Visit note: robot-cell rental firm

The customer rents out robot cells that load lathes. They need a pneumatic three-jaw centric gripper for round parts. Units go from hirer to hirer and get knocked about. The firm's own fitters overhaul them with hand tools and no press. With similar customers we expect 400 a year. It is a premium product, because a stopped cell costs them more than the gripper.

Work
- Mostly parts held by the bore, up to 16 kg: 3,300 N total grip at 6 bar, measured close to the jaws. Some parts held from outside, up to 8 kg.
- Each jaw travels 13 mm, in 0.3 s or less.
- Filtered air, 4 to 7 bar.
- If the air fails, the gripper itself must keep hold of a 3.5 kg part held by its bore. For anything else the cell can have a valve in the supply.
- Two million grips a year, in coolant mist and fine chips, 5 to 60 °C.

Room
- At most 90 mm ahead of the mounting face, a 175 mm circle with the jaws open and no fingers, and 4 kg.

Must fit
- Robot plate: three M8 bolts at 120° and two 6 mm dowels, all on a 112 mm circle. Each dowel is 30° clockwise of a bolt, seen from the jaws. The plate has a relief bore 98 mm wide and 25 mm deep.
- Air by G1/8 hoses, or from the plate's two outlets on a 110 mm circle, 15° either side of one bolt, with O-rings 5 x 1.5.
- Their fingers: up to 125 mm long, 18 mm wide at the foot, with a 10 mm cross tenon, an 8 mm hole in its middle and two M8 screws 25 mm apart.
- Their 8 mm inductive switches, to report open and shut, adjustable in place.

Our side: sheet-metal work, CNC turning and milling, grinding and assembly in house. Castings, forgings, mouldings, springs, seals, heat treatment and coatings come from regular suppliers.

**Design reasoning**

**What the grip has to be**

I take friction of 0.1 between finger and part, and a safety of 2. A 16 kg part then needs 16 × 9.81 × 2 / 0.1 = 3.1 kN, which agrees with the 3,300 N asked. A 3.5 kg part without air needs 0.69 kN. The structure must stand 7 bar and the longest finger.

**Turning piston travel into jaw travel**

| Option | At the brief's limits | Verdict |
|---|---|---|
| Bell crank for each jaw | 1.61 kN on an 8 mm wide tip of 4 mm radius: about 1,400 MPa line contact | loses: far higher pressure, so more wear over two million grips a year |
| Wedge with sloping T-hooks | 2.8 kN on a face of about 14 x 14 mm: 14 MPa | chosen |

One wedge also keeps the three jaws centred, and its hooks both push and pull.

The ramp angle trades force against height. All angles are from the axis.
- **45°:** the force ratio is 1/tan(45° + 5.7°) = 0.82. Less about 0.13 for guides and seals, it is 0.69. Air and springs together then give 3.4 kN, hardly more than asked, but the springs alone give 0.90 × 0.69 = 0.62 kN, short of the 0.69 kN needed without air.
- **30°:** the stroke grows from 14.5 to 22.5 mm. Cylinder and wedge chamber each grow by 8 mm, so the height reaches 96.5 mm, over the limit.
- **41.9°:** 14.5 mm of piston travel gives 13 mm at the jaw, and the ratio is 0.91 - 0.13 = 0.78. I take this.

**Holding a part when the air fails**

Trapped air alone would depend on every seal, so springs do this work. Most parts are held by the bore, so the springs open the jaws. They weaken an outside grip, and let it go without air.

Six springs of 2.7 mm wire, 24 mm outside, have 7.5 working coils and a rate of 7.5 N/mm. They are 65 mm long free, 45 open and 30.5 shut; pressed solid they would be 25.7.
- Open: 6 × 7.5 × 20 = 0.90 kN. Through the ramp (14.5/13) that is 1.0 kN of grip, good for 5.1 kg. Friction helps to hold here.
- Open, if the part shifts and the jaws must follow: friction now works against the springs and leaves 0.90 × 0.78 = 0.70 kN, or 3.6 kg. Wire of 2.6 mm would leave 0.59 kN, or 3.0 kg, which is too little.
- Shut: 6 × 7.5 × 34.5 = 1.55 kN. At 4 bar, closing air still leaves 2.53 - 1.55 = 0.98 kN.
- Fatigue: 2.6 mm wire would have an estimated margin of 1.4. The thicker wire bears 6% more stress, which leaves 1.4 / 1.06 = 1.3.

Ahead of the mounting face their 20 mm pot would make the gripper 100.5 mm tall. I put it behind, 97 mm across, in the plate's 98 mm bore.

**Cylinder and forces**

The bore is 92 mm and the stem 20 mm. At 6 bar the air gives 0.6 × 6,648 = 4.0 kN opening and 3.8 kN closing.
- Inside grip, at its weakest (jaws open): (4.0 + 0.90) × 0.78 = 3.8 kN.
- Outside grip: (3.8 - 0.90) × 0.78 = 2.3 kN open, falling to (3.8 - 1.55) × 0.78 = 1.76 kN shut.
- One jaw at 7 bar, near shut: (4.65 + 1.55) × 0.78 / 3 = 1.61 kN.

The piston has 0.15 mm of clearance all round. The stem guides it in the wall between cylinder and wedge, with 0.06 mm of play. X-rings seal rim and stem. The piston stops on that wall and in a recess of the flange, so the wedge keeps 0.5 mm from cover and pocket floor.

**Jaws that take long fingers and knocks**

Rolling guides can dent in a crash, so the jaws slide in T-slots with a 36 mm foot and a 19 mm neck. The neck slot also admits the 18 mm fingers.

Fully open, a full-length finger loads the jaw 127 mm above its hook. With 1.61 kN as an upper limit there, that is 1.61 kN × 0.127 m = 204 N·m. About 36 mm of foot is guided, which gives a couple arm of about 24 mm and 8.5 kN on the lips. Spread over two flats 18 x 6.5 mm, that is 36 MPa on average. The lips are 10.5 mm thick, with 0.8 mm radii at their roots. Bending and fatigue at these notched roots aren't shown yet; they must be worked out before release, and the lips thickened if they fall short.

The inner corners are mitred, which leaves 1.9 mm between neighbouring jaws when shut.

**Pieces, materials and processes**

At 400 a year a casting or forging tool does not pay, and cast pores could leak in the cylinder. The main pieces are cut from bar and plate.

| Piece | Material | Process | What it asks of the shape |
|---|---|---|---|
| Body | 7075-T6 | turned, milled, hard anodised, cylinder polished | straight tool access from faces and sides |
| Flange with pot | 7075-T6 | turned, milled, anodised | pockets open to the front |
| Piston | 6061-T6 | turned, spring seats milled | rim, groove and stem seat in one chucking |
| Wedge | 16MnCr5 | turned, milled, case-hardened, ground | hooks open along the ramp |
| Jaws | 16MnCr5 | milled, case-hardened, ground | slots that run out |
| Cover | 6061-T6 | milled, anodised | flat plate |
| Gasket | NBR | die-cut sheet | one outline |
| Springs | spring steel | coiled, ends ground, shot-peened | seated at both ends |
| Switching blocks | 42CrMo4 | milled, slit | slit ends in a round hole |
| Spindles | 11SMnPb30 | turned | one axis |
| Sensor sleeves | 6061-T6 | turned, slit | plain collar |
| Clamping bolts | brass C360 | turned | plain pin |

Aluminium settles the mass. Body and flange weigh roughly 1.7 kg; in steel they would be 1.7 × 7.85 / 2.8 = 4.8 kg, over the whole allowance.

Bought parts are the screws, dowels, spring pins, X-rings and O-ring.

**Air without hoses, and switches without guesswork**

Each G1/8 side port meets a 3 mm passage that also leads to a plate outlet. M5 plugs shut the outlets when hoses are used. Opening air runs through a slot in the flange into a spring pocket; closing air enters through the cylinder's front wall. The stroke volume alone, filled in 0.3 s, takes 96 cm³ × 7 / 0.3 s = 2.2 normal litres a second; on opening, the spring pockets add to that.

The gripper has no cables of its own. A switch's cable lies in a 9 mm groove to the rear. Two of the three seats have a slit sleeve, whose lip stops the switch 0.9 mm short of the cam. The cam is part of a small block under the jaw. A screwdriver moves it by an M3 spindle, 0.5 mm a turn, and a set screw spreads the block to lock it.

**Assembly, and overhaul without a press**

1. Fit the stem seal, sleeves and clamping bolts into the body.
2. Fit out the jaws with pins and switching blocks, and slide them in from outside.
3. Lower the wedge from the front with the jaws drawn out; its hooks enter all three.
4. Screw the piston to the stem from the rear. A spring pin lines its spring seats up with the pot.
5. Press the two flange dowels into the body. Stand gasket and springs in the flange, and draw it down with nine M5 x 25 screws, in rounds.
6. Fit plugs and cover.

The flange screws engage 22 mm and the springs are preloaded by 20 mm, so they are slack before the screws come free. The press-fitted pins and sleeves stay in place during a seal change.

**Check against the brief**

| Target | Verdict |
|---|---|
| 3,300 N inside, 16 kg | met by calculation: 3.8 kN close to the jaws |
| 8 kg outside | met by calculation at 6 bar, close to the jaws: 1.76 kN at worst, 9.0 kg; missed at 4 bar, with about 3.9 kg. This stays open: the customer has yet to say whether the cell can have a pressure switch that keeps the robot from lifting 8 kg this way, or 16 kg by the bore, below 6 bar. If not, a second piston and room for it have to be worked out, as a single bore would need about 108 mm and cut into the bolt holes |
| 13 mm a jaw | met |
| 0.3 s | to be tested; estimate 0.2 s |
| 4 to 7 bar | the jaws move at 4 bar, with 0.98 kN left to close them, but 16 kg by the bore is missed there: (2.66 + 0.90) × 0.78 = 2.78 kN, or 14 kg. Full ratings need 6 bar, so the pressure switch or second piston above is needed here too |
| 3.5 kg without air | not shown yet; by calculation, close to the jaws: 5.1 kg while the part stays seated, and 3.6 kg if it shifts and the jaws must follow. That needs 0.69 / 0.78 = 0.88 kN from the springs with the jaws open, and they give 0.90 kN. The margin is thin and the friction in the 0.78 is a guess, so the grip they leave must be measured before release, and stiffer springs worked out if it is too low |
| Two million grips a year | to be tested; estimated spring fatigue margin 1.3 |
| Mist and chips | to be tested |
| Knocks | not shown: a crash load on finger, jaw and lips has to be agreed with the customer and worked out |
| 5 to 60 °C | met: NBR stands about -30 to 100 °C, and at 5 °C the slots close on the steel jaws by only 36 × 0.000012 × 15 = 0.006 mm of their 0.06 mm play |
| 90 mm ahead | met: 80.5 mm |
| 175 mm circle | met: 157 mm |
| 4 kg | met: at most 3.4 kg with mounting bolts and dowels |
| Plate, air, fingers, switches | met: bolts and dowels on 112 mm, pot 97 x 20 mm in the 98 x 25 mm bore, outlets on 110 mm, 10 mm groove with 8 mm pin, M8 holes 25 mm apart, 8.05 mm switch bores |
| Fingers 125 mm long | missed at full payload: at that length 16 kg by the bore, 8 kg outside and, without air, a shifting 3.5 kg part all fail by the sum below. Longer guides or a second piston have to be worked out, and the model has neither; the grip at that length is also still to be tested |
| Hand tools, no press | met for seals and springs; open for jaws: each is ground to its own slot, so a spare with its pin pressed in won't surely fit. Interchangeable sizes for jaws and slots must be worked out |
| Premium cost | not costed |

Trade-offs, of which finger length and wipers stay open:
- Heavier parts, and every outside grip, need a check valve in the supply.
- Guide friction changes with finger length, so grip and payload at 125 mm must be measured. At a friction of 0.1 the guides take about 2 × 0.1 × 127 / 24 = 1.06 times the grip that is left, which roughly halves it. Rating payload by finger length would need the customer's consent, which isn't in; without it the guides or cylinder must change.
- The jaws have no wipers. A purge port feeds the wedge chamber, and tapped holes take an optional dirt cover, which isn't in the model yet. If chips get in during the test, that cover or wipers must be added.
- Studs or plugs in the side ports may be at most 8 mm long, or they cover the passages.

design.py (build123d, millimetres) builds the pieces and their assembly, and ends with product, the parts list, where each made piece names the folder of its shop programs. Its other words: bodies: what moves as one, the first standing still; joins: how the copies of a body hold; joints: a tree, each at 0 in the pose drawn; stops: copies that meet at the end of a range; couples: gears, screws, belts and cables; springs: their two ends; order: each copy with the way it comes from, and how far; show: about six seconds of the product at work; stands: false if it is held, hung or bolted down; mounted: what a wall, door or bench holds; part_of: the larger machine; yearly: how many are made in a year; spec: the ratings, loads, sizes and flows of such a product; aside: pushed off its place meanwhile; drives: what moves each axis; tools: tool points with their payload. Part 1 of 2:

FILE: design.py
"""Pneumatic three-jaw centric gripper, size 125, long stroke, with grip-retaining springs.

A double-acting piston moves a three-armed wedge, whose sloping T-hooks slide three base jaws in the
body's T-slots. Six springs in the pot behind the flange hold the jaws open without air, as they stand.
In every piece z points from the flange to the jaws, and angles are seen from the jaws.
"""
import math

from build123d import *


# Main sizes
BODY_D = 125
HEIGHT = 80.5  # from the mounting face
FLANGE_T = 9
COVER_T = 3
BODY_H = HEIGHT - FLANGE_T - COVER_T
EDGE = 0.5  # chamfer of turned rims and of mouths
SEAM_EDGE = 0.3
JAW_STROKE = 13
PISTON_STROKE = 14.5
RAMP = math.degrees(math.atan(JAW_STROKE / PISTON_STROKE))  # from the axis
JAW_ANGLES = (270, 150, 30)  # jaws 1, 2 and 3
SCALLOP_ANGLES = tuple((angle + 60) % 360 for angle in JAW_ANGLES)

# Threads: pitch, tap drill
THREADS = {3: (0.5, 2.5), 4: (0.7, 3.3), 5: (0.8, 4.2), 8: (1.25, 6.8)}
DRILL_POINT = 140

# Robot face: three M8 bolts and two dowels on the 112 circle
BOLT_R = 56
BOLT_HOLE_D = 9  # ISO 273 medium, for M8
DOWEL_D, DOWEL_L = 6, 10
DOWEL_OVER, PRESS_UNDER = 0.01, 0.02  # a dowel (m6) is over its size, and the seat that it is pressed into under it
DOWEL_ANGLES = (180, 300)
DOWEL_SLIP, REAM_STOCK = 0.03, 0.2
DOWEL_SEAT = 7  # depth in the body; the rear 6 of the flange's bores take the adapter's dowels
FLANGE_SCREW_ANGLES = (3, 42, 60, 123, 162, 198, 243, 282, 318)
FLANGE_SCREW_M, FLANGE_SCREW_L = 5, 25  # they catch 2 before the springs touch, and draw the flange down
FLANGE_SCREW_HOLE_D, FLANGE_CBORE_D, FLANGE_CBORE_H = 5.5, 9.5, 6
FLANGE_SCREW_THREAD, FLANGE_SCREW_DRILL = 23.5, 25.5

# Spring pot behind the flange; it sinks into a bore of 98 to 100 in the adapter plate
POT_D, POT_L, POT_EDGE = 97, 20, 1
POT_FLOOR = 3
SPRING_COUNT, SPRING_R, SPRING_POCKET_D, SPRING_SEAT_H, SPRING_SEAT_LEAD = 6, 29, 25, 5, 1
SPRING_D, SPRING_WIRE, SPRING_COILS, SPRING_FREE = 24, 2.7, 7.5, 65  # together 0.90 kN open and 1.55 kN shut
SPRING_ANGLES = tuple(n * 360 / SPRING_COUNT for n in range(SPRING_COUNT))

# Jaw face of the body; heights count from the body's rear face
SLOT_Z = 42
FOOT_W, FOOT_H = 36, 16
NECK_W = 19
SLOT_EDGE = 0.4
LIP_EDGE = 1  # clears the root of the jaw's neck
LIP_ROOT_R = 0.8  # under the lips, which take the fingers' moment
SCALLOP_R, SCALLOP_NEAR, SCALLOP_Z = 50, 45.5, 42
SCALLOP_RIM_R, SCALLOP_ROOT_R = 4, 0.76
EJECTOR_R, EJECTOR_D = 31, 12.5
EJECTOR_DEPTH = 20
EJECTOR_LOCK_M, EJECTOR_LOCK_Z = 5, 59.5  # tapped from the scallop into the ejector bore
EJECTOR_LOCK_SPOT_D, EJECTOR_LOCK_SPOT_H, EJECTOR_LOCK_MOUTH = 9, 0.6, 6.6
END_COVER_M, END_COVER_Y, END_COVER_Z, END_COVER_SPOT_D = 4, 26, 48, 5.5  # beside each jaw, for the optional dirt cover
END_COVER_X, END_COVER_THREAD, END_COVER_DRILL = 55, 8, 10
HUB_BORE_D = 24
POCKET_Z, POCKET_W, POCKET_END, POCKET_CORNER_R = 38, 18.4, 31.5, 6  # room for the wedge's arms

# Cylinder
BORE_D = 92
MOUTH_D, MOUTH_LEAD = 93.4, 2  # lead-in for the X-ring; no port breaks through it or the cylinder's wall
RECESS_D, RECESS_H = 93, 1.5  # in the flange; the piston dips into it when the jaws are shut
STEM_D, STEM_PLAY = 20, 0.06
STEM_RING_ID, STEM_RING_W = 20.29, 2.62  # X-ring AS568-117
STEM_GROOVE_D, STEM_GROOVE_W, STEM_GROOVE_Z = 24.5, 3.15, 27.2  # next to the roof, which leaves one long land toward the wedge
GASKET_T, GASKET_SEAT_H = 1, 0.8  # the seat lies in the flange and is open inward, so the rubber can spread
GASKET_ID, GASKET_OD = 94.2, 100.2
GASKET_EAR_D, GASKET_BLEND_R, GASKET_ROOM = 10.6, 2, 0.5  # ears seal the hoseless passages
GASKET_EYE_W = 4.5  # an ear's oblong hole, which stays wider than the passage when squeezed

# Air: two side ports G1/8 (ISO 228), two hoseless ports M5, one purge port M5
PORT_D, PORT_PITCH, PORT_CORE_D = 9.73, 0.907, 8.8
PORT_SPOT_D, PORT_SPOT_H = 15, 0.8
PORT_THREAD, PORT_DEPTH = 8.5, 11
CLOSE_PORT_ANGLE, CLOSE_PORT_Z = 105, 31.5
OPEN_PORT_ANGLE, OPEN_PORT_Z = 75, 8
PORT_ANGLES = (CLOSE_PORT_ANGLE, OPEN_PORT_ANGLE)
PASSAGE_D, RISER_D, PURGE_RISER_D = 3, 4.2, 3.3
PASSAGE_R = 52.5  # the axial passages meet the side ports behind the end of a stud or plug
FEED_W, FEED_Z, FEED_END = 3.2, 5.5, 35  # a slot in the flange leads the opening air under the gasket into a spring pocket
FEEDS = ((OPEN_PORT_ANGLE, FEED_END), (CLOSE_PORT_ANGLE, PASSAGE_R))  # a short slot joins the closing hoseless port to its passage
CLOSE_RISER_R = 42
HOSELESS_R = 55  # leaves the adapter a sealing land outside the pot's bore
HOSELESS_SEAT_D, HOSELESS_SEAT_H = 8, 1.2  # for the adapter's O-ring 5 x 1.5
PLUG_M, PLUG_L = 5, 5
PLUG_THREAD, PLUG_DRILL = 6.3, 7.5
PURGE_ANGLE, PURGE_Z = 165, 33
PURGE_SPOT_D, PURGE_SPOT_H = 7, 1
PURGE_RISER_R, PURGE_DEPTH = 25, 38.5

# Seats for M8 inductive switches, one under each jaw
SENSOR_R, SENSOR_D = 56, 8
CABLE_GROOVE_W, CABLE_GROOVE_H = 9, 25
SLEEVE_SEAT_D, SLEEVE_SEAT_Z, SENSOR_PASS_D = 10, 27, 8.5
SLEEVE_REAMED = 7  # depth of the seat's fitting part
SLEEVE_D, SLEEVE_L, SLEEVE_BORE_D, SLEEVE_EDGE = 9.7, 14.9, SENSOR_D + 0.05, 0.1
SLEEVE_COLLAR_D, SLEEVE_COLLAR_L, SLEEVE_LEAD = SLEEVE_SEAT_D + 0.04, 5.2, 0.7  # unslit, and pressed into the seat
SLEEVE_LIP_D, SLEEVE_LIP_T = 7, 0.5  # stops the switch 0.9 short of the cam
SLEEVE_WAIST_D, SLEEVE_WAIST_Z, SLEEVE_WAIST_W = 9.1, 2.3, 6  # the clamping bolt presses it onto the switch
SLEEVE_SLIT, SLEEVE_SLIT_L = 1.2, 9
CLAMP_Z = 31.5
CLAMP_SLOT_W, CLAMP_SLOT_R, CLAMP_WALL = 9.5, 55, 16  # the wall's distance from the jaw's middle plane
CLAMP_M, CLAMP_SCREW_L, CLAMP_THREAD = 5, 6, 8.5
CLAMP_BOLT_D, CLAMP_BOLT_L = 4, 5

# Cover
COVER_D, COVER_FLAT, COVER_EDGE = 47, 20.5, 0.6
COVER_SCREW_R, COVER_SCREW_M, COVER_SCREW_L = 17.5, 4, 10
COVER_HOLE_D, COVER_SINK_D = 4.5, 9.4

# Wedge, whose ramps are given by their distance from the middle of its top face
WEDGE_GAP = 0.5  # to the cover when open, to the pocket's floor when shut
WEDGE_Z = BODY_H - WEDGE_GAP
HEAD_D, HEAD_H = 58, 15
ARM_W, ARM_BLEND_R = 17, 4.5
HOOK_W, HOOK_NECK_W, HOOK_EDGE = 14.8, 7.8, 0.3
HOOK_PUSH, HOOK_PULL, HOOK_ROOT = 14, 9, 5  # faces that open and close the jaw; the shoulder
HOOK_LEAD_X, HOOK_LEAD = 27, 30  # the hook's tip tapers, to find the jaw's slot
STEM_LEAD, STEM_LEAD_L = 0.6, 1.6
STEM_THREAD, STEM_DRILL = 18, 21
CENTRE_D = 3.5
PISTON_SCREW_M, PISTON_SCREW_L = 8, 25
CLOCK_PIN_D, CLOCK_PIN_L, CLOCK_PIN_WALL, CLOCK_PIN_R = 2, 8, 0.4, 7.7  # keeps the piston's spring seats in line with the pot
CLOCK_SEAT_H, CLOCK_HOLE_D, CLOCK_HOLE_H = 4.5, 2.4, 4  # in the piston; in the stem, which clears the pin's free size

# Piston, whose heights count from the hub that lands on the flange
PISTON_D = 91.7  # the stem carries it clear of the cylinder
PISTON_HUB_D, PISTON_HUB_H = 28, 1
PISTON_RIM_Z = 11.5
PISTON_STEP_D, PISTON_STEP_Z = 76, 12
PISTON_BOSS_D, PISTON_H = 35, 12.5
PISTON_SEAT_H = 3
PISTON_HOLE_D, PISTON_SINK_D = 8.4, 18.4
O_RING_ID, O_RING_W, O_RING_SEAT_D, O_RING_SEAT_H = 9, 1.5, 12.2, 1.2  # seals the stem's end round the screw
PISTON_GROOVE_D, PISTON_GROOVE_W, PISTON_GROOVE_Z = 85.8, 4.15, 5.2
PISTON_RING_ID, PISTON_RING_W = 85.32, 3.53  # X-ring AS568-237
PISTON_Z = PISTON_STROKE - RECESS_H
ROOF_Z = PISTON_Z + PISTON_H
STEM_L = WEDGE_Z - HEAD_H - ROOF_Z + PISTON_SEAT_H
SPRING_Z = POT_FLOOR - POT_L
SPRING_L = FLANGE_T + PISTON_Z + PISTON_HUB_H + SPRING_SEAT_H - SPRING_Z

# Base jaw; x runs outward from its pin, z up from its sole
PIN_R = 58  # open
GUIDE_PLAY, NECK_PLAY = 0.06, 0.2  # each jaw is ground to its own slot
JAW_FOOT_W, JAW_FOOT_H, JAW_NECK_W = FOOT_W - GUIDE_PLAY, FOOT_H - GUIDE_PLAY, NECK_W - NECK_PLAY
JAW_Z = SLOT_Z + GUIDE_PLAY / 2
JAW_END, JAW_TIP = 20, -38.5
JAW_BEVEL, JAW_MITRE = 15, 30  # of the foot's outer and inner corners
FOOT_EDGE, NECK_ROOT_R = 0.6, 0.76
SHOULDER_EDGE = LIP_ROOT_R + 0.2  # clears the radius under the lips, so that the shoulders bear on their flats
PAD_Z = 22
PAD_EDGE, PAD_EDGE_X = 0.5, -16  # the pads' chamfer runs out before the step
STEP_X, STEP_Z, STEP_EDGE = -22, 26.3, 0.8
KEY_W, KEY_Z = 10, 17  # cross groove 10 H7, for the finger's tenon
FINGER_PITCH, FINGER_M = 25, 8
FINGER_THREAD, FINGER_DRILL = 10, 12
PIN_D, PIN_L, PIN_SEAT_Z = 8, 12, 9
PIN_VENT_D = 4
END_HOLE_M, END_HOLE_Y, END_HOLE_Z, END_HOLE_MOUTH = 3, 6.4, 11.4, 4.2  # left empty
END_HOLE_THREAD, END_HOLE_DRILL = 4.5, 6
HOOK_PLAY, THROAT_PLAY, LIP_GAP = 0.04, 0.1, 0.3
HOOK_SIDE_PLAY = 0.015  # by its ground flanks the wedge's head is guided in the three jaws
FORK_W, FORK_DEPTH = 18, 12
CHANNEL_W, CHANNEL_H, CHANNEL_END, CHANNEL_CORNER_R = 11.5, 7, -11, 4.5
UNDERCUT_Y, UNDERCUT_Z, UNDERCUT_R = 8.5, 4, 5
SPINDLE_Y, SPINDLE_Z, SPINDLE_BORE_D = -6.75, 5.5, 4.6
SPINDLE_BORE_END = -6
ROLL_PIN_D, ROLL_PIN_L, ROLL_PIN_WALL = 1.5, 8, 0.3
ROLL_PIN_X, ROLL_PIN_Y, ROLL_PIN_DEPTH = 15.8, -8.75, 9

# Switching blocks and their spindles, deep in the jaws' channels
BLOCK_L, BLOCK_W, BLOCK_Z, BLOCK_TOP = 10, 7.2, 2.3, 6.8
BLOCK_PLAY, BLOCK_ROOT_R, LUG_D = 0.05, 1.7, 4.5
CAM_L, CAM_Z = 4, 0.3
BLOCK_SLIT, HINGE_D, HINGE_T = 0.6, 2.5, 0.5  # the slit ends in a hole, whose web springs 0.1 open at 410 MPa
HINGE_X = HINGE_T + HINGE_D / 2
LOCK_M, LOCK_L, LOCK_Z = 3, 6, 4.55
LOCK_DOG_D, LOCK_DOG_L = 2, 1.75  # the dog bears in the hole's cone and spreads the slit
LOCK_THREAD, LOCK_DRILL, LOCK_CONE = 4.8, 5.85, 118
LOCK_FULL = LOCK_L - LOCK_DOG_L - (LOCK_M - LOCK_DOG_D) / 2
SHUT_BLOCK_X = SENSOR_R - PIN_R + JAW_STROKE + CAM_L / 2 - BLOCK_L  # its cam meets the switch when the jaws are shut
OPEN_BLOCK_X = SENSOR_R - PIN_R - CAM_L / 2  # its cam meets the switch when they are open
SPINDLE_M, SPINDLE_L, SPINDLE_X = 3, 19.5, 14
SPINDLE_HEAD_D, SPINDLE_HEAD_L = 4.5, 4.5
SPINDLE_NECK_D, SPINDLE_NECK_W, SPINDLE_RELIEF_W = 2.3, 1.8, 1.5
SPINDLE_TIP_L = 3.5  # plain, at the neck's diameter
SPINDLE_SLOT_W, SPINDLE_SLOT_H = 0.6, 0.8

ON_FLOOR = (Align.CENTER, Align.CENTER, Align.MIN)
OUTWARD = (Align.MIN, Align.CENTER)


def tan(degrees):
    return math.tan(math.radians(degrees))


def polar(r, angle):
    return r * math.cos(math.radians(angle)), r * math.sin(math.radians(angle))


def radial(angle, r, z):
    """A place at radius r whose z points away from the axis."""
    return Rot(0, 0, angle) * Pos(r, 0, z) * Rot(0, 90, 0)


def tangential(angle, r, side, z):
    """A place beside a jaw's middle plane, clockwise of it, whose z points away from that plane."""
    return Rot(0, 0, angle) * Pos(r, -side, z) * Rot(90, 0, 0)


def from_rear(r, angle, z=0):
    """A place whose z points to the rear."""
    return Pos(*polar(r, angle), z) * Rot(180, 0, 0)


def ramp_plane(x, z):
    """The plane across a ramp of the wedge whose top face has its middle at (x, z): its y is the ramps' normal."""
    down = Vector(math.sin(math.radians(RAMP)), 0, -math.cos(math.radians(RAMP)))
    return Plane(origin=(x, 0, z), x_dir=(0, 1, 0), z_dir=down)


def turned(outline):
    """The solid that an outline of (radius, z) sweeps about z."""
    with BuildPart() as solid:
        with BuildSketch(Plane.XZ):
            Polygon(*outline, align=None)
        revolve(axis=Axis.Z)
    return solid.part


def stepped_hole(*steps, mouth=0, point=180):
    """A hole down from z = 0 in steps of (diameter, depth), countersunk to the diameter mouth, and ending in the drill's point."""
    r = steps[0][0] / 2
    outline, top = ([(0, 0), (mouth / 2, 0)], r - mouth / 2) if mouth else ([(0, 0)], 0)
    for d, depth in steps:
        outline += [(d / 2, top), (d / 2, -depth)]
        top = -depth
    return turned(outline + [(0, top - steps[-1][0] / 2 * tan(90 - point / 2))])


def tapped_hole(m, thread, drill, mouth=None):
    return stepped_hole((m, thread), (THREADS[m][1], drill), mouth=m + 2 * SEAM_EDGE if mouth is None else mouth, point=DRILL_POINT)


def cut(tool, *places):
    with Locations(*places):
        add(tool, mode=Mode.SUBTRACT)


def cable_grooves():
    with BuildSketch() as grooves:
        for angle in JAW_ANGLES:
            with Locations(polar(SENSOR_R + CABLE_GROOVE_W, angle)):
                SlotCenterToCenter(2 * CABLE_GROOVE_W, CABLE_GROOVE_W, rotation=angle)
    return grooves.sketch


def radial_slot(angle, inner_r, outer_r, width):
    """An oblong between two centres on one radius."""
    with BuildSketch() as slot:
        SlotCenterPoint(polar((inner_r + outer_r) / 2, angle), polar(outer_r, angle), width)
    return slot.sketch


def gasket_outline(room=0):
    """The ring and its two ears, larger all round by room."""
    with BuildSketch() as outline:
        Circle(GASKET_OD / 2 + room)
        for angle in PORT_ANGLES:
            add(radial_slot(angle, 0, HOSELESS_R, GASKET_EAR_D + 2 * room))
        fillet(outline.vertices().filter_by(lambda v: v.Y > 1 and abs(math.hypot(v.X, v.Y) - GASKET_OD / 2 - room) < 0.01), GASKET_BLEND_R - room)
    return outline.sketch


def scallop_cutter():
    """What one scallop takes away, about its own axis, with its rounded root and rim."""
    rim = SCALLOP_R + SCALLOP_RIM_R
    with BuildPart() as cutter:
        with BuildSketch(Plane.XZ) as section:
            Polygon((0, SCALLOP_Z), (SCALLOP_R, SCALLOP_Z), (SCALLOP_R, BODY_H), (rim + 1, BODY_H), (rim + 1, BODY_H + 1), (0, BODY_H + 1), align=None)
            root, top = section.vertices().filter_by(lambda v: abs(v.X - SCALLOP_R) < 0.01).sort_by(Axis.Y)
            fillet(root, SCALLOP_ROOT_R)
            fillet(section.vertices().sort_by_distance(top)[0], SCALLOP_RIM_R)
        revolve(axis=Axis.Z)
    return cutter.part


def slot_cutter():
    """One T-slot, from the axis outward along x."""
    half = [(FOOT_W / 2, SLOT_Z), (FOOT_W / 2, SLOT_Z + FOOT_H), (NECK_W / 2 + LIP_EDGE, SLOT_Z + FOOT_H), (NECK_W / 2, SLOT_Z + FOOT_H + LIP_EDGE),
            (NECK_W / 2, BODY_H - SLOT_EDGE), (NECK_W / 2 + SLOT_EDGE, BODY_H)]
    with BuildPart() as cutter:
        with BuildSketch(Plane.YZ) as section:
            Polygon(*half, *[(-y, z) for y, z in reversed(half)], align=None)
            fillet([section.vertices().sort_by_distance((y, SLOT_Z + FOOT_H, 0))[0] for y in (-FOOT_W / 2, FOOT_W / 2)], LIP_ROOT_R)
        extrude(amount=BODY_D)
        with BuildSketch(Plane.XY.offset(POCKET_Z)) as pocket:
            Rectangle(POCKET_END, POCKET_W, align=OUTWARD)
            fillet(pocket.vertices().group_by(Axis.X)[-1], POCKET_CORNER_R)
        extrude(amount=SLOT_Z - POCKET_Z)
    return cutter.part


def body_bore():
    """The cylinder from its mouth to the stem's bore, as (radius, z)."""
    return [(MOUTH_D / 2, 0), (BORE_D / 2, MOUTH_LEAD), (BORE_D / 2, ROOF_Z), (STEM_D / 2 + SEAM_EDGE, ROOF_Z), (STEM_D / 2, ROOF_Z + SEAM_EDGE)]


def make_body():
    r = BODY_D / 2
    stations = [Rot(0, 0, angle) for angle in JAW_ANGLES]
    with BuildPart() as body:
        # Turned blank: cylinder, stem bore with its seal groove, hub bore
        with BuildSketch(Plane.XZ):
            Polygon((r - SEAM_EDGE, 0), (r, SEAM_EDGE), (r, BODY_H - EDGE), (r - EDGE, BODY_H), (HUB_BORE_D / 2, BODY_H), (HUB_BORE_D / 2, POCKET_Z),
                    (STEM_D / 2 + EDGE, POCKET_Z), (STEM_D / 2, POCKET_Z - EDGE), *reversed(body_bore()), align=None)
            with Locations((0, STEM_GROOVE_Z)):
                Rectangle(STEM_GROOVE_D / 2, STEM_GROOVE_W, align=(Align.MIN, Align.MIN), mode=Mode.SUBTRACT)
        revolve(axis=Axis.Z)

        # Jaw face
        cut(scallop_cutter(), *[Pos(*polar(SCALLOP_NEAR + SCALLOP_R, angle)) * Rot(0, 0, angle) for angle in SCALLOP_ANGLES])
        cut(slot_cutter(), *stations)
        for angle in SCALLOP_ANGLES:
            cut(stepped_hole((EJECTOR_D, EJECTOR_DEPTH), mouth=EJECTOR_D + 2 * SEAM_EDGE), Pos(*polar(EJECTOR_R, angle), BODY_H))
            cut(stepped_hole((COVER_SCREW_M, BODY_H - SLOT_Z - FOOT_H), mouth=COVER_SCREW_M + 2 * SEAM_EDGE), Pos(*polar(COVER_SCREW_R, angle), BODY_H))
            cut(stepped_hole((BOLT_HOLE_D, SCALLOP_Z), mouth=BOLT_HOLE_D + 2 * SEAM_EDGE), Pos(*polar(BOLT_R, angle), SCALLOP_Z))
            lock_seat = SCALLOP_NEAR - EJECTOR_LOCK_SPOT_H
            cut(stepped_hole((EJECTOR_LOCK_SPOT_D, 2 * EJECTOR_LOCK_SPOT_H)), radial(angle, SCALLOP_NEAR + EJECTOR_LOCK_SPOT_H, EJECTOR_LOCK_Z))
            cut(stepped_hole((EJECTOR_LOCK_M, lock_seat - EJECTOR_R), mouth=EJECTOR_LOCK_MOUTH), radial(angle, lock_seat, EJECTOR_LOCK_Z))
        end_cover_holes = [station * Pos(END_COVER_X, y, END_COVER_Z) * Rot(0, 90, 0) for station in stations for y in (-END_COVER_Y, END_COVER_Y)]
        cut(stepped_hole((END_COVER_SPOT_D, r - END_COVER_X)), *[place * Pos(0, 0, r - END_COVER_X) for place in end_cover_holes])
        cut(tapped_hole(END_COVER_M, END_COVER_THREAD, END_COVER_DRILL, mouth=0), *end_cover_holes)

        # Switch seats: cable groove, sleeve seat, clamp slot and its tapped hole
        extrude(cable_grooves(), amount=CABLE_GROOVE_H, mode=Mode.SUBTRACT)
        for angle in JAW_ANGLES:
            cut(stepped_hole((SLEEVE_SEAT_D, SLEEVE_REAMED), (SLEEVE_SEAT_D - REAM_STOCK, SLOT_Z - SLEEVE_SEAT_Z), (SENSOR_PASS_D, SLOT_Z - CABLE_GROOVE_H), mouth=SLEEVE_SEAT_D + 2 * SEAM_EDGE),
                Pos(*polar(SENSOR_R, angle), SLOT_Z))
            with BuildSketch(Plane(tangential(angle, CLAMP_SLOT_R + CLAMP_SLOT_W, CLAMP_WALL, CLAMP_Z))):
                SlotCenterToCenter(2 * CLAMP_SLOT_W, CLAMP_SLOT_W)
            extrude(amount=r, mode=Mode.SUBTRACT)
            cut(stepped_hole((CLAMP_M, CLAMP_THREAD), (THREADS[CLAMP_M][1], CLAMP_WALL)), tangential(angle, SENSOR_R, CLAMP_WALL, CLAMP_Z))

        # Rear face: flange screws, dowels
        cut(tapped_hole(FLANGE_SCREW_M, FLANGE_SCREW_THREAD, FLANGE_SCREW_DRILL), *[from_rear(BOLT_R, angle) for angle in FLANGE_SCREW_ANGLES])
        cut(stepped_hole((DOWEL_D - PRESS_UNDER, DOWEL_SEAT), (DOWEL_D - REAM_STOCK, DOWEL_SEAT + 1), mouth=DOWEL_D + 2 * SEAM_EDGE, point=DRILL_POINT), *[from_rear(BOLT_R, angle) for angle in DOWEL_ANGLES])

        # Air: each side port with the passage from its hoseless port
        seat = r - PORT_SPOT_H
        for angle, z in ((CLOSE_PORT_ANGLE, CLOSE_PORT_Z), (OPEN_PORT_ANGLE, OPEN_PORT_Z)):
            cut(stepped_hole((PORT_SPOT_D, 2 * PORT_SPOT_H)), radial(angle, r + PORT_SPOT_H, z))
            cut(stepped_hole((PORT_D, PORT_THREAD), (PORT_CORE_D, PORT_DEPTH), mouth=PORT_D + 2 * EDGE), radial(angle, seat, z))
            cut(stepped_hole((PASSAGE_D, z)), from_rear(PASSAGE_R, angle))
        # Closing air enters through the roof, opening air through the flange, purge air under the wedge
        cut(stepped_hole((PASSAGE_D, seat - CLOSE_RISER_R)), radial(CLOSE_PORT_ANGLE, seat, CLOSE_PORT_Z))
        cut(stepped_hole((RISER_D, CLOSE_PORT_Z + RISER_D / 2 - ROOF_Z), point=DRILL_POINT), from_rear(CLOSE_RISER_R, CLOSE_PORT_ANGLE, ROOF_Z))
        cut(stepped_hole((PURGE_SPOT_D, 2 * PURGE_SPOT_H)), radial(PURGE_ANGLE, r + PURGE_SPOT_H, PURGE_Z))
        cut(tapped_hole(PLUG_M, PLUG_THREAD, PURGE_DEPTH, mouth=0), radial(PURGE_ANGLE, r - PURGE_SPOT_H, PURGE_Z))
        cut(stepped_hole((PURGE_RISER_D, POCKET_Z - PURGE_Z)), Pos(*polar(PURGE_RISER_R, PURGE_ANGLE), POCKET_Z))
    return body.part


def flange_outline():
    r, floor = BODY_D / 2, FLANGE_T - RECESS_H
    return [(0, -POT_L), (POT_D / 2 - POT_EDGE, -POT_L), (POT_D / 2, POT_EDGE - POT_L), (POT_D / 2, 0), (r - EDGE, 0), (r, EDGE),
            (r, FLANGE_T - SEAM_EDGE), (r - SEAM_EDGE, FLANGE_T), (RECESS_D / 2, FLANGE_T), (RECESS_D / 2, floor), (0, floor)]


def make_flange():
    with BuildPart() as flange:
        with BuildSketch(Plane.XZ):
            Polygon(*flange_outline(), align=None)
        revolve(axis=Axis.Z)
        with Locations((0, 0, FLANGE_T - RECESS_H)):
            with PolarLocations(SPRING_R, SPRING_COUNT):
                add(stepped_hole((SPRING_POCKET_D, FLANGE_T - RECESS_H - SPRING_Z), mouth=SPRING_POCKET_D + 2 * EDGE), mode=Mode.SUBTRACT)
        with BuildSketch(Plane.XY.offset(FLANGE_T)):
            add(gasket_outline(GASKET_ROOM))
        extrude(amount=-GASKET_SEAT_H, mode=Mode.SUBTRACT)
        with BuildSketch(Plane.XY.offset(FEED_Z)):
            for angle, inner_r in FEEDS:
                add(radial_slot(angle, inner_r, HOSELESS_R, FEED_W))
        extrude(amount=FLANGE_T - FEED_Z, mode=Mode.SUBTRACT)
        extrude(cable_grooves(), amount=FLANGE_T, mode=Mode.SUBTRACT)
        cut(stepped_hole((BOLT_HOLE_D, FLANGE_T), mouth=BOLT_HOLE_D + 2 * SEAM_EDGE), *[from_rear(BOLT_R, angle) for angle in SCALLOP_ANGLES])
        cut(stepped_hole((DOWEL_D + DOWEL_SLIP, FLANGE_T), mouth=DOWEL_D + 2 * EDGE), *[from_rear(BOLT_R, angle) for angle in DOWEL_ANGLES])
        cut(stepped_hole((FLANGE_CBORE_D, FLANGE_CBORE_H), (FLANGE_SCREW_HOLE_D, FLANGE_T)), *[from_rear(BOLT_R, angle) for angle in FLANGE_SCREW_ANGLES])
        hoseless = stepped_hole((HOSELESS_SEAT_D, HOSELESS_SEAT_H), (PLUG_M, HOSELESS_SEAT_H + PLUG_THREAD), (THREADS[PLUG_M][1], HOSELESS_SEAT_H + PLUG_DRILL), (PASSAGE_D, FLANGE_T))
        cut(hoseless, *[from_rear(HOSELESS_R, angle) for angle in PORT_ANGLES])
    return flange.part


def make_gasket():
    with BuildPart() as gasket:
        with BuildSketch():
            add(gasket_outline())
            Circle(GASKET_ID / 2, mode=Mode.SUBTRACT)
            for angle in PORT_ANGLES:
                add(radial_slot(angle, PASSAGE_R, HOSELESS_R, GASKET_EYE_W), mode=Mode.SUBTRACT)
        extrude(amount=GASKET_T)
    return gasket.part


def piston_outline():
    r, hub, boss, seat_z = PISTON_D / 2, PISTON_HUB_D / 2, PISTON_BOSS_D / 2, PISTON_H - PISTON_SEAT_H
    return [(PISTON_HOLE_D / 2, (PISTON_SINK_D - PISTON_HOLE_D) / 2), (PISTON_SINK_D / 2, 0), (hub, 0), (hub + PISTON_HUB_H, PISTON_HUB_H), (r - EDGE, PISTON_HUB_H), (r, PISTON_HUB_H + EDGE),
            (r, PISTON_RIM_Z - EDGE), (r - EDGE, PISTON_RIM_Z), (PISTON_STEP_D / 2 + EDGE, PISTON_RIM_Z), (PISTON_STEP_D / 2, PISTON_STEP_Z), (boss, PISTON_STEP_Z),
            (boss - EDGE, PISTON_H), (STEM_D / 2 + SEAM_EDGE, PISTON_H), (STEM_D / 2, PISTON_H - SEAM_EDGE), (STEM_D / 2, seat_z),
            (O_RING_SEAT_D / 2, seat_z), (O_RING_SEAT_D / 2, seat_z - O_RING_SEAT_H), (PISTON_HOLE_D / 2, seat_z - O_RING_SEAT_H)]


def make_piston():
    with BuildPart() as piston:
        with BuildSketch(Plane.XZ):
            Polygon(*piston_outline(), align=None)
            with Locations((PISTON_GROOVE_D / 2, PISTON_GROOVE_Z)):
                Rectangle(PISTON_D / 2, PISTON_GROOVE_W, align=(Align.MIN, Align.MIN), mode=Mode.SUBTRACT)
        revolve(axis=Axis.Z)
        cut(stepped_hole((SPRING_POCKET_D, SPRING_SEAT_H), mouth=SPRING_POCKET_D + 2 * SPRING_SEAT_LEAD), *[from_rear(SPRING_R, angle, PISTON_HUB_H) for angle in SPRING_ANGLES])
        cut(stepped_hole((CLOCK_PIN_D, CLOCK_SEAT_H), point=DRILL_POINT), Pos(CLOCK_PIN_R, 0, PISTON_H - PISTON_SEAT_H))
    return piston.part


def make_spring():
    """The room that the coil fills as fitted"""
    with BuildPart() as spring:
        Cylinder(SPRING_D / 2, SPRING_L, align=ON_FLOOR)
        Cylinder(SPRING_D / 2 - SPRING_WIRE, SPRING_L, align=ON_FLOOR, mode=Mode.SUBTRACT)
    return spring.part


def hook_cutter():
    """What turns one arm of the wedge into a T-hook on a sloping shoulder."""
    with BuildSketch() as head:
        Rectangle(HOOK_W, HOOK_PUSH - HOOK_PULL, align=(Align.CENTER, Align.MIN))
        chamfer(head.vertices(), HOOK_EDGE)
    with BuildPart() as cutter:
        with BuildSketch(ramp_plane(0, 0)):
            with Locations((0, HOOK_ROOT)):
                Rectangle(2 * ARM_W, HEAD_D / 2, align=(Align.CENTER, Align.MIN))
                Rectangle(HOOK_NECK_W, HOOK_PULL - HOOK_ROOT, align=(Align.CENTER, Align.MIN), mode=Mode.SUBTRACT)
            with Locations((0, HOOK_PULL)):
                add(head.sketch, mode=Mode.SUBTRACT)
        extrude(amount=HEAD_D)
    return cutter.part


def arm_tip():
    """The taper at an arm's end, as (along, across): from its flank to beyond the head's rim."""
    return [(HOOK_LEAD_X - (ARM_W - HOOK_W) / 2 / tan(HOOK_LEAD), ARM_W / 2), (HEAD_D / 2 + 1, HOOK_W / 2 - (HEAD_D / 2 + 1 - HOOK_LEAD_X) * tan(HOOK_LEAD))]


def make_wedge():
    half = [(0, ARM_W / 2), *arm_tip()]
    stem, end = (STEM_D - STEM_PLAY) / 2, -HEAD_H - STEM_L
    with BuildPart() as wedge:
        with BuildSketch(Plane.XZ):
            Polygon((0, -CENTRE_D / 2 / tan(30)), (CENTRE_D / 2, 0), (HEAD_D / 2, 0), (HEAD_D / 2, EDGE - HEAD_H), (HEAD_D / 2 - EDGE, -HEAD_H),
                    (stem, -HEAD_H), (stem, end + STEM_LEAD_L), (stem - STEM_LEAD, end), (0, end), align=None)
        revolve(axis=Axis.Z)
        with BuildSketch() as arms:
            with PolarLocations(0, len(JAW_ANGLES), JAW_ANGLES[0]):
                Polygon(*[(x, -y) for x, y in half], *reversed(half), align=None)
            fillet(arms.vertices().sort_by_distance((0, 0, 0))[:len(JAW_ANGLES)], ARM_BLEND_R)
        extrude(amount=end, mode=Mode.INTERSECT)
        cut(hook_cutter(), *[Rot(0, 0, angle) for angle in JAW_ANGLES])
        cut(tapped_hole(PISTON_SCREW_M, STEM_THREAD, STEM_DRILL), from_rear(0, 0, end))
        cut(stepped_hole((CLOCK_HOLE_D, CLOCK_HOLE_H), point=DRILL_POINT), from_rear(CLOCK_PIN_R, 0, end))
    return wedge.part


def jaw_plan():
    """The foot's outline, counter-clockwise: outer corners bevelled, inner corners mitred to pass the next jaw."""
    neck, foot = JAW_NECK_W / 2, JAW_FOOT_W / 2
    half = [(JAW_END, neck), (JAW_END - (foot - neck) * tan(JAW_BEVEL), foot), (JAW_TIP + (foot - neck) * tan(JAW_MITRE), foot), (JAW_TIP, neck)]
    return half + [(x, -y) for x, y in reversed(half)]


def make_jaw():
    neck, foot = JAW_NECK_W / 2, JAW_FOOT_W / 2
    half = [(foot - FOOT_EDGE, 0), (foot, FOOT_EDGE), (foot, JAW_FOOT_H - SHOULDER_EDGE), (foot - SHOULDER_EDGE, JAW_FOOT_H), (neck, JAW_FOOT_H), (neck, STEP_Z)]
    with BuildPart() as jaw:
        # T-section, plan, pads and cross groove
        with BuildSketch(Plane.YZ.offset(JAW_TIP)) as section:
            Polygon(*half, *[(-y, z) for y, z in reversed(half)], align=None)
            fillet(section.vertices().sort_by_distance((0, JAW_FOOT_H, 0))[:2], NECK_ROOT_R)
        extrude(amount=JAW_END - JAW_TIP)
        with BuildSketch():
            Polygon(*jaw_plan(), align=None)
        extrude(amount=STEP_Z, mode=Mode.INTERSECT)
        with BuildSketch(Plane.XZ):
            Polygon((STEP_X - STEP_EDGE, STEP_Z), (STEP_X, STEP_Z - STEP_EDGE), (STEP_X, PAD_Z), (-KEY_W / 2, PAD_Z), (-KEY_W / 2, KEY_Z),
                    (KEY_W / 2, KEY_Z), (KEY_W / 2, PAD_Z), (JAW_END, PAD_Z), (JAW_END, STEP_Z), align=None)
        extrude(amount=foot, both=True, mode=Mode.SUBTRACT)
        with BuildSketch(Plane.XY.offset(PAD_Z)):
            with Locations(*[(PAD_EDGE_X - 3 * PAD_EDGE, side * (neck + 2 * PAD_EDGE)) for side in (1, -1)]):
                SlotOverall(JAW_END - JAW_TIP, 6 * PAD_EDGE, align=OUTWARD)
        extrude(amount=-2 * PAD_EDGE, taper=45, mode=Mode.SUBTRACT)
        with BuildSketch(Plane.XZ):
            Polygon((JAW_END - PAD_EDGE, PAD_Z), (JAW_END, PAD_Z - PAD_EDGE), (JAW_END, PAD_Z), align=None)
        extrude(amount=foot, both=True, mode=Mode.SUBTRACT)

        # Sloping T-slot for the hook, and the fork that passes the wedge's arm
        with BuildSketch(ramp_plane(-PIN_R, WEDGE_Z - JAW_Z)):
            with Locations((0, HOOK_PULL - HOOK_PLAY)):
                Rectangle(HOOK_W + 2 * HOOK_SIDE_PLAY, HOOK_PUSH - HOOK_PULL + 2 * HOOK_PLAY, align=(Align.CENTER, Align.MIN))
                Rectangle(HOOK_NECK_W + 2 * THROAT_PLAY, HOOK_PULL - HOOK_ROOT, align=(Align.CENTER, Align.MAX))
            with Locations((0, HOOK_ROOT + LIP_GAP)):
                Rectangle(FORK_W, FORK_DEPTH, align=(Align.CENTER, Align.MAX))
        extrude(amount=HEAD_D, mode=Mode.SUBTRACT)

        # Channel for the switching block, with the spindle's bore in its corner
        with BuildSketch() as channel:
            with Locations((CHANNEL_END, 0)):
                Rectangle(JAW_END - CHANNEL_END, CHANNEL_W, align=OUTWARD)
            fillet(channel.vertices().group_by(Axis.X)[0], CHANNEL_CORNER_R)
        extrude(amount=CHANNEL_H, mode=Mode.SUBTRACT)
        with BuildSketch(Plane.XY.offset(UNDERCUT_Z)):
            with Locations((CHANNEL_END, UNDERCUT_Y - UNDERCUT_R)):
                SlotOverall(2 * (JAW_END - CHANNEL_END), 2 * UNDERCUT_R, align=OUTWARD)
        extrude(amount=CHANNEL_H - UNDERCUT_Z, mode=Mode.SUBTRACT)
        cut(stepped_hole((SPINDLE_BORE_D, JAW_END - SPINDLE_BORE_END), mouth=SPINDLE_BORE_D + 2 * SEAM_EDGE), Pos(JAW_END, SPINDLE_Y, SPINDLE_Z) * Rot(0, 90, 0))
        cut(stepped_hole((ROLL_PIN_D, ROLL_PIN_DEPTH)), Pos(ROLL_PIN_X, ROLL_PIN_Y) * Rot(180, 0, 0))

        # Finger face: two M8 holes, the outer one drilled through, and the pin's seat
        cut(tapped_hole(FINGER_M, FINGER_THREAD, FINGER_DRILL), Pos(-FINGER_PITCH / 2, 0, PAD_Z))
        cut(tapped_hole(FINGER_M, FINGER_THREAD, PAD_Z - CHANNEL_H), Pos(FINGER_PITCH / 2, 0, PAD_Z))
        cut(stepped_hole((PIN_D - PRESS_UNDER, KEY_Z - PIN_SEAT_Z), (PIN_VENT_D, KEY_Z - CHANNEL_H), mouth=PIN_D + 2 * SEAM_EDGE), Pos(0, 0, KEY_Z))
        cut(tapped_hole(END_HOLE_M, END_HOLE_THREAD, END_HOLE_DRILL, mouth=END_HOLE_MOUTH), *[Pos(JAW_END, y, END_HOLE_Z) * Rot(0, 90, 0) for y in (-END_HOLE_Y, END_HOLE_Y)])
    return jaw.part


def make_cover():
    with BuildPart() as cover:
        Cylinder(COVER_D / 2, COVER_T, align=ON_FLOOR)
        chamfer(cover.edges().sort_by(Axis.Z)[-1], COVER_EDGE)
        with BuildSketch():
            with PolarLocations(COVER_FLAT, len(JAW_ANGLES), JAW_ANGLES[0]):
                Rectangle(COVER_D, COVER_D, align=OUTWARD)
        extrude(amount=COVER_T, mode=Mode.SUBTRACT)
        with Locations([(*polar(COVER_SCREW_R, angle), COVER_T) for angle in SCALLOP_ANGLES]):
            CounterSinkHole(COVER_HOLE_D / 2, COVER_SINK_D / 2, counter_sink_angle=90)
    return cover.part


def block_section():
    """A switching block seen from the jaw's end, as (y, z): a wing on one side, the spindle's lug on the other."""
    wing_y, wing_z, side = UNDERCUT_Y - BLOCK_PLAY, UNDERCUT_Z + BLOCK_PLAY, BLOCK_W / 2
    with BuildSketch() as section:
        Polygon((-side, CAM_Z), (side, CAM_Z), (side, wing_z), (wing_y, wing_z), (wing_y, BLOCK_TOP), (SPINDLE_Y, BLOCK_TOP), (SPINDLE_Y, wing_z), (-side, wing_z), align=None)
        with Locations((SPINDLE_Y, SPINDLE_Z)):
            Circle(LUG_D / 2)
        fillet(section.vertices().sort_by_distance((side, wing_z, 0))[0], BLOCK_ROOT_R)
        fillet(section.vertices().sort_by_distance((SPINDLE_Y + LUG_D / 2, BLOCK_TOP, 0))[0], BLOCK_ROOT_R)
        # The lug runs into the side in one radius
        root_y = -side - BLOCK_ROOT_R
        root_z = SPINDLE_Z - math.sqrt((LUG_D / 2 + BLOCK_ROOT_R) ** 2 - (root_y - SPINDLE_Y) ** 2)
        Polygon((root_y, root_z), (-side, root_z), (-side, SPINDLE_Z), (SPINDLE_Y, SPINDLE_Z), align=None)
        with Locations((root_y, root_z)):
            Circle(BLOCK_ROOT_R, mode=Mode.SUBTRACT)
    return section.sketch


def switching_block(cam_x):
    """A block from x = 0 outward, whose cam begins at cam_x."""
    with BuildPart() as block:
        with BuildSketch(Plane.YZ):
            add(block_section())
        extrude(amount=BLOCK_L)
        with BuildSketch():
            Rectangle(BLOCK_L, 2 * UNDERCUT_Y, align=OUTWARD)
            with Locations((cam_x, 0)):
                Rectangle(CAM_L, 2 * UNDERCUT_Y, align=OUTWARD, mode=Mode.SUBTRACT)
        extrude(amount=BLOCK_Z, mode=Mode.SUBTRACT)
        cut(stepped_hole((SPINDLE_M, BLOCK_L)), Pos(BLOCK_L, SPINDLE_Y, SPINDLE_Z) * Rot(0, 90, 0))
        cut(stepped_hole((LOCK_M, LOCK_THREAD), (THREADS[LOCK_M][1], LOCK_DRILL), point=LOCK_CONE), Pos(BLOCK_L, 0, LOCK_Z) * Rot(0, 90, 0))
        with Locations((BLOCK_L, 0, 0)):
            Box(BLOCK_L - HINGE_X, BLOCK_SLIT, BLOCK_TOP, align=(Align.MAX, Align.CENTER, Align.MIN), mode=Mode.SUBTRACT)
        cut(stepped_hole((HINGE_D, BLOCK_TOP)), Pos(HINGE_X, 0, BLOCK_TOP))
    return block.part


def make_shut_block():
    return switching_block(BLOCK_L - CAM_L)


def make_open_block():
    return switching_block(0)


def make_spindle():
    """Its head stands on z = 0, its thread points to -z."""
    head, r, neck, groove = SPINDLE_HEAD_D / 2, SPINDLE_M / 2, SPINDLE_NECK_D / 2, ROLL_PIN_X - SPINDLE_X
    tip = SPINDLE_TIP_L - SPINDLE_L
    with BuildPart() as spindle:
        with BuildSketch(Plane.XZ):
            Polygon((0, -SPINDLE_L), (neck, -SPINDLE_L), (neck, tip), (r, tip + r - neck), (r, 0), (head, 0), (head, SPINDLE_HEAD_L), (0, SPINDLE_HEAD_L), align=None)
            with Locations((neck, groove)):
                Rectangle(head, SPINDLE_NECK_W, align=OUTWARD, mode=Mode.SUBTRACT)
            with Locations((neck, -SPINDLE_RELIEF_W / 2)):
                Rectangle(head, SPINDLE_RELIEF_W, align=OUTWARD, mode=Mode.SUBTRACT)
        revolve(axis=Axis.Z)
        with Locations((0, 0, SPINDLE_HEAD_L - SPINDLE_SLOT_H)):
            Box(SPINDLE_HEAD_D, SPINDLE_SLOT_W, SPINDLE_SLOT_H, align=ON_FLOOR, mode=Mode.SUBTRACT)
    return spindle.part


def sleeve_outlines():
    """Outside and inside of the sleeve, as (radius, z) from the end that the switch enters."""
    r, collar, collar_z = SLEEVE_D / 2, SLEEVE_COLLAR_D / 2, SLEEVE_L - SLEEVE_COLLAR_L
    bore, lip, lip_z = SLEEVE_BORE_D / 2, SLEEVE_LIP_D / 2, SLEEVE_L - SLEEVE_LIP_T
    return ([(r - SLEEVE_EDGE, 0), (r, SLEEVE_EDGE), (r, collar_z - SLEEVE_LEAD), (collar, collar_z), (collar, SLEEVE_L)],
            [(SENSOR_PASS_D / 2 + SLEEVE_EDGE, 0), (bore, SLEEVE_LEAD), (bore, lip_z), (lip, lip_z), (lip, SLEEVE_L)])


def make_sleeve():
    outside, inside = sleeve_outlines()
    with BuildPart() as sleeve:
        with BuildSketch(Plane.XZ):
            Polygon(*outside, *reversed(inside), align=None)
            with Locations((SLEEVE_WAIST_D / 2, SLEEVE_WAIST_Z)):
                Rectangle(SLEEVE_D, SLEEVE_WAIST_W, align=(Align.MIN, Align.MIN), mode=Mode.SUBTRACT)
        revolve(axis=Axis.Z)
        with BuildSketch(Plane.YZ):
            SlotOverall(2 * SLEEVE_SLIT_L, SLEEVE_SLIT, rotation=90)
        extrude(amount=SLEEVE_D, mode=Mode.SUBTRACT)
    return sleeve.part


def make_clamp_bolt():
    with BuildPart() as bolt:
        Cylinder(CLAMP_BOLT_D / 2, CLAMP_BOLT_L, align=ON_FLOOR)
        chamfer(bolt.edges().sort_by(Axis.Z)[0], SEAM_EDGE)
    return bolt.part


# Standard parts
def key_socket(across, depth, top):
    with BuildSketch(Plane.XY.offset(top)) as socket:
        RegularPolygon(across / 2, 6, major_radius=False)
    extrude(socket.sketch, amount=-depth, mode=Mode.SUBTRACT)


def shank(m, length):
    tip = 0.1 * m
    return [(0, -length), (m / 2 - tip, -length), (m / 2, tip - length)]

def countersunk_screw(m, length, key):
    """ISO 10642"""
    head = 1.12 * m
    with BuildPart() as screw:
        add(turned(shank(m, length) + [(m / 2, m / 2 - head), (head, 0), (0, 0)]))
        key_socket(key, 0.44 * m, 0)
    return screw.part


def set_screw(m, length, key):
    """ISO 4026"""
    with BuildPart() as screw:
        add(turned(shank(m, length) + [(m / 2, 0), (0, 0)]))
        key_socket(key, 0.4 * length, 0)
    return screw.part


def make_cover_screw():
    return countersunk_screw(COVER_SCREW_M, COVER_SCREW_L, key=2.5)


def make_piston_screw():
    return countersunk_screw(PISTON_SCREW_M, PISTON_SCREW_L, key=5)


def make_flange_screw():
    """ISO 4762"""
    m, head = FLANGE_SCREW_M, 8.5 / 2
    with BuildPart() as screw:
        add(turned(shank(m, FLANGE_SCREW_L) + [(m / 2, 0), (head, 0), (head, m - EDGE), (head - EDGE, m), (0, m)]))
        key_socket(4, m / 2, m)
    return screw.part


def make_port_plug():
    return set_screw(PLUG_M, PLUG_L, key=2.5)


def make_pressure_screw():
    return set_screw(CLAMP_M, CLAMP_SCREW_L, key=2.5)


def make_block_screw():
    """ISO 4028"""
    with BuildPart() as screw:
        add(turned([(0, -LOCK_L), (LOCK_DOG_D / 2, -LOCK_L), (LOCK_DOG_D / 2, LOCK_DOG_L - LOCK_L), (LOCK_M / 2, -LOCK_FULL), (LOCK_M / 2, 0), (0, 0)]))
        key_socket(1.5, LOCK_L / 3, 0)
    return screw.part


def dowel_pin(d, length):
    """DIN 6325: a lead of 15 degrees at z = 0, and a domed end."""
    lead, dome = 0.2 * d, 0.1 * d
    with BuildPart() as pin:
        with BuildSketch(Plane.XZ):
            with BuildLine():
                Polyline((0, length), (0, 0), (d / 2 - lead * tan(15), 0), (d / 2, lead), (d / 2, length - dome))
                TangentArc((0, length), (d / 2, length - dome), tangent=(1, 0))
            make_face()
        revolve(axis=Axis.Z)
    return pin.part


def make_jaw_pin():
    return dowel_pin(PIN_D + DOWEL_OVER, PIN_L)


def make_flange_dowel():
    return dowel_pin(DOWEL_D + DOWEL_OVER, DOWEL_L)


def spring_pin(d, length, wall):
    """ISO 8752, as it sits in its hole."""
    with BuildPart() as pin:
        Cylinder(d / 2, length, align=ON_FLOOR)
        chamfer(pin.edges().filter_by(GeomType.CIRCLE), wall / 2)
        Cylinder(d / 2 - wall, length, align=ON_FLOOR, mode=Mode.SUBTRACT)
        Box(wall / 2, d, length, align=(Align.CENTER, Align.MAX, Align.MIN), mode=Mode.SUBTRACT)
    return pin.part


def make_roll_pin():
    return spring_pin(ROLL_PIN_D, ROLL_PIN_L, ROLL_PIN_WALL)


def make_clocking_pin():
    return spring_pin(CLOCK_PIN_D, CLOCK_PIN_L, CLOCK_PIN_WALL)


def make_o_ring():
    with BuildPart() as ring:
        Torus((O_RING_ID + O_RING_W) / 2, O_RING_W / 2)
    return ring.part


def x_ring(inner_d, outer_d, cord):
    """A four-lobed ring, unsqueezed, midway between the two diameters that it seals."""
    with BuildPart() as ring:
        with BuildSketch(Plane.XZ):
            with Locations(((inner_d + outer_d) / 4, 0)):
                RectangleRounded(cord, cord, 0.2 * cord)
                with PolarLocations(0.72 * cord, 4):
                    Circle(0.34 * cord, mode=Mode.SUBTRACT)
        revolve(axis=Axis.Z)
    return ring.part


def make_piston_ring():
    return x_ring(PISTON_GROOVE_D, BORE_D, PISTON_RING_W)


def make_stem_ring():
    return x_ring(STEM_D, STEM_GROOVE_D, STEM_RING_W)


AXIS_Z = PIN_R + JAW_END
AT_FLANGE = Pos(0, 0, AXIS_Z) * Rot(90, 0, 0)
AT_BODY = AT_FLANGE * Pos(0, 0, FLANGE_T)
AT_PISTON = AT_BODY * Pos(0, 0, PISTON_Z)
AT_STEM_SEAT = AT_PISTON * Pos(0, 0, PISTON_H - PISTON_SEAT_H)
AT_SPRINGS = [AT_FLANGE * Pos(*polar(SPRING_R, angle), SPRING_Z) for angle in SPRING_ANGLES]
AT_COVER = AT_BODY * Pos(0, 0, BODY_H)
AT_JAWS = [AT_BODY * Rot(0, 0, angle) * Pos(PIN_R, 0, JAW_Z) for angle in JAW_ANGLES]
SWITCHES = list(zip(AT_JAWS, (OPEN_BLOCK_X, SHUT_BLOCK_X)))  # jaw 1 reports open, jaw 2 shut
SWITCH_ANGLES = JAW_ANGLES[:len(SWITCHES)]
AT_SPINDLE = Pos(SPINDLE_X, SPINDLE_Y, SPINDLE_Z) * Rot(0, 90, 0)
COVER_SCREW_SUNK = COVER_SINK_D / 2 - 1.12 * COVER_SCREW_M
PISTON_SCREW_SUNK = PISTON_SINK_D / 2 - 1.12 * PISTON_SCREW_M

if __name__ == "__main__":
    jaw, jaw_pin, spindle, roll_pin, block_screw = make_jaw(), make_jaw_pin(), make_spindle(), make_roll_pin(), make_block_screw()
    spring, sleeve, clamp_bolt, pressure_screw = make_spring(), make_sleeve(), make_clamp_bolt(), make_pressure_screw()
    cover_screw, flange_screw, dowel, plug = make_cover_screw(), make_flange_screw(), make_flange_dowel(), make_port_plug()
    assembly = Compound(children=[
        AT_BODY * make_body(),  # Body-1
        AT_FLANGE * make_flange(),  # Flange-1
        AT_BODY * Pos(0, 0, -(GASKET_SEAT_H + GASKET_T) / 2) * make_gasket(),  # Gasket-1
        *[AT_FLANGE * from_rear(BOLT_R, angle, FLANGE_CBORE_H) * flange_screw for angle in FLANGE_SCREW_ANGLES],  # Flange screw
        *[AT_BODY * from_rear(BOLT_R, angle, DOWEL_SEAT) * dowel for angle in DOWEL_ANGLES],  # Flange dowel
        *[AT_FLANGE * from_rear(HOSELESS_R, angle, HOSELESS_SEAT_H) * plug for angle in PORT_ANGLES],  # Port plug
        AT_BODY * radial(PURGE_ANGLE, BODY_D / 2 - PURGE_SPOT_H, PURGE_Z) * plug,  # Port plug-3
        AT_BODY * Pos(0, 0, STEM_GROOVE_Z + STEM_GROOVE_W / 2) * make_stem_ring(),  # Stem X-ring-1
        AT_PISTON * make_piston(),  # Piston-1
        AT_PISTON * Pos(0, 0, PISTON_GROOVE_Z + PISTON_GROOVE_W / 2) * make_piston_ring(),  # Piston X-ring-1
        AT_PISTON * from_rear(0, 0, PISTON_SCREW_SUNK) * make_piston_screw(),  # Piston screw-1
        AT_STEM_SEAT * Pos(0, 0, -O_RING_SEAT_H / 2) * make_o_ring(),  # Stem O-ring-1
        AT_STEM_SEAT * Pos(CLOCK_PIN_R, 0, -CLOCK_SEAT_H) * make_clocking_pin(),  # Clocking pin-1
        *[place * spring for place in AT_SPRINGS],  # Spring
        AT_BODY * Pos(0, 0, WEDGE_Z) * make_wedge(),  # Wedge-1
        *[place * jaw for place in AT_JAWS],  # Jaw
        *[place * Pos(0, 0, PIN_SEAT_Z) * jaw_pin for place in AT_JAWS],  # Jaw pin
        AT_JAWS[0] * Pos(OPEN_BLOCK_X, 0, 0) * make_open_block(),  # Switching block open-1
        AT_JAWS[1] * Pos(SHUT_BLOCK_X, 0, 0) * make_shut_block(),  # Switching block shut-1
        *[place * Pos(x + BLOCK_L, 0, LOCK_Z) * Rot(0, 90, 0) * block_screw for place, x in SWITCHES],  # Block screw
        *[place * AT_SPINDLE * spindle for place, _ in SWITCHES],  # Spindle
        *[place * Pos(ROLL_PIN_X, ROLL_PIN_Y, ROLL_PIN_DEPTH - ROLL_PIN_L) * roll_pin for place, _ in SWITCHES],  # Roll pin
        *[AT_BODY * Rot(0, 0, angle) * Pos(SENSOR_R, 0, SLEEVE_SEAT_Z) * sleeve for angle in SWITCH_ANGLES],  # Sensor sleeve
        *[AT_BODY * tangential(angle, SENSOR_R, SLEEVE_WAIST_D / 2, CLAMP_Z) * clamp_bolt for angle in SWITCH_ANGLES],  # Clamping bolt
        *[AT_BODY * tangential(angle, SENSOR_R, SLEEVE_WAIST_D / 2 + CLAMP_BOLT_L + CLAMP_SCREW_L, CLAMP_Z) * pressure_screw for angle in SWITCH_ANGLES],  # Pressure screw
        AT_COVER * make_cover(),  # Cover-1
        *[AT_COVER * Pos(*polar(COVER_SCREW_R, angle), COVER_T - COVER_SCREW_SUNK) * cover_screw for angle in SCALLOP_ANGLES],  # Cover screw
    ])

FRONT, REAR = [0, -1, 0], [0, 1, 0]
BAR, MOST_BAR = 6, 7
GRIP_N, WORKPIECE_KG = 3300, 16
MOST_JAW_N, FINGER_L = 1610, 125
CLOSING_N = round(BAR / 10 * math.pi / 4 * (BORE_D ** 2 - STEM_D ** 2))
OPENING_N = round(BAR / 10 * math.pi / 4 * BORE_D ** 2)
SPINDLE_LEAD = THREADS[SPINDLE_M][0] / 360  # mm a degree
BLOCKS = ("Switching block open-1", "Switching block shut-1")
BLACK, BRIGHT = "#20252b anodised aluminium", "#d9d4ca ground steel"


def way(angle, length=1):
    """A radial direction in the product's frame."""
    x, z = polar(length, angle)
    return [x, 0, z]


def spot(place):
    return list(place.position)


def copies(name, count):
    return [f"{name}-{n}" for n in range(1, count + 1)]


def block_travel(x):
    """From the floor of the spindle's bore to the spindle's head."""
    return [SPINDLE_BORE_END - x, SPINDLE_X - BLOCK_L - x]


def jaw_copies(n):
    switch = [BLOCKS[n - 1], f"Block screw-{n}", f"Spindle-{n}", f"Roll pin-{n}"] if n <= len(SWITCHES) else []
    return [f"Jaw-{n}", f"Jaw pin-{n}", *switch]


def jaw_steps(n, angle):
    """A jaw is fitted out aside, and slid into its T-slot."""
    steps = [{"put": [f"Jaw-{n}"]}, {"put": [f"Jaw pin-{n}"], "from": FRONT, "travel": 20}]
    if n <= len(SWITCHES):
        steps += [{"group": f"switch {n}", "steps": [{"put": [BLOCKS[n - 1]]}, {"put": [f"Block screw-{n}"], "from": way(angle), "travel": 10},
                                                     {"put": [f"Spindle-{n}"], "from": way(angle), "travel": 25}]},
                  {"put": [f"@switch {n}"], "from": way(angle), "travel": 30}, {"put": [f"Roll pin-{n}"], "from": REAR, "travel": 12}]
    return [{"group": f"jaw {n}", "steps": steps}, {"put": [f"@jaw {n}"], "from": way(angle), "travel": 50}]


JAWS = list(enumerate(JAW_ANGLES, 1))
SWITCHED = [(n, angle, place, x) for (n, angle), (place, x) in zip(JAWS, SWITCHES)]

product = {
    "name": "Pneumatic three-jaw centric gripper, size 125",
    "yearly": 400,
    "pieces": {
        "Body": {"folder": "body", "material": "aluminium 7075-T6", "finish": BLACK},
        "Flange": {"folder": "flange", "material": "aluminium 7075-T6", "finish": BLACK},
        "Cover": {"folder": "cover", "material": "aluminium 6061-T6", "finish": BLACK},
        "Piston": {"folder": "piston", "material": "aluminium 6061-T6", "finish": "aluminium"},
        "Wedge": {"folder": "wedge", "material": "case-hardening steel 16MnCr5", "finish": BRIGHT},
        "Jaw": {"folder": "jaw", "material": "case-hardening steel 16MnCr5", "finish": BRIGHT},
        "Gasket": {"folder": "gasket", "material": "rubber NBR", "finish": "black rubber"},
        "Switching block open": {"folder": "block_open", "material": "alloy steel 42CrMo4", "finish": "blackened steel"},
        "Switching block shut": {"folder": "block_shut", "material": "alloy steel 42CrMo4", "finish": "blackened steel"},
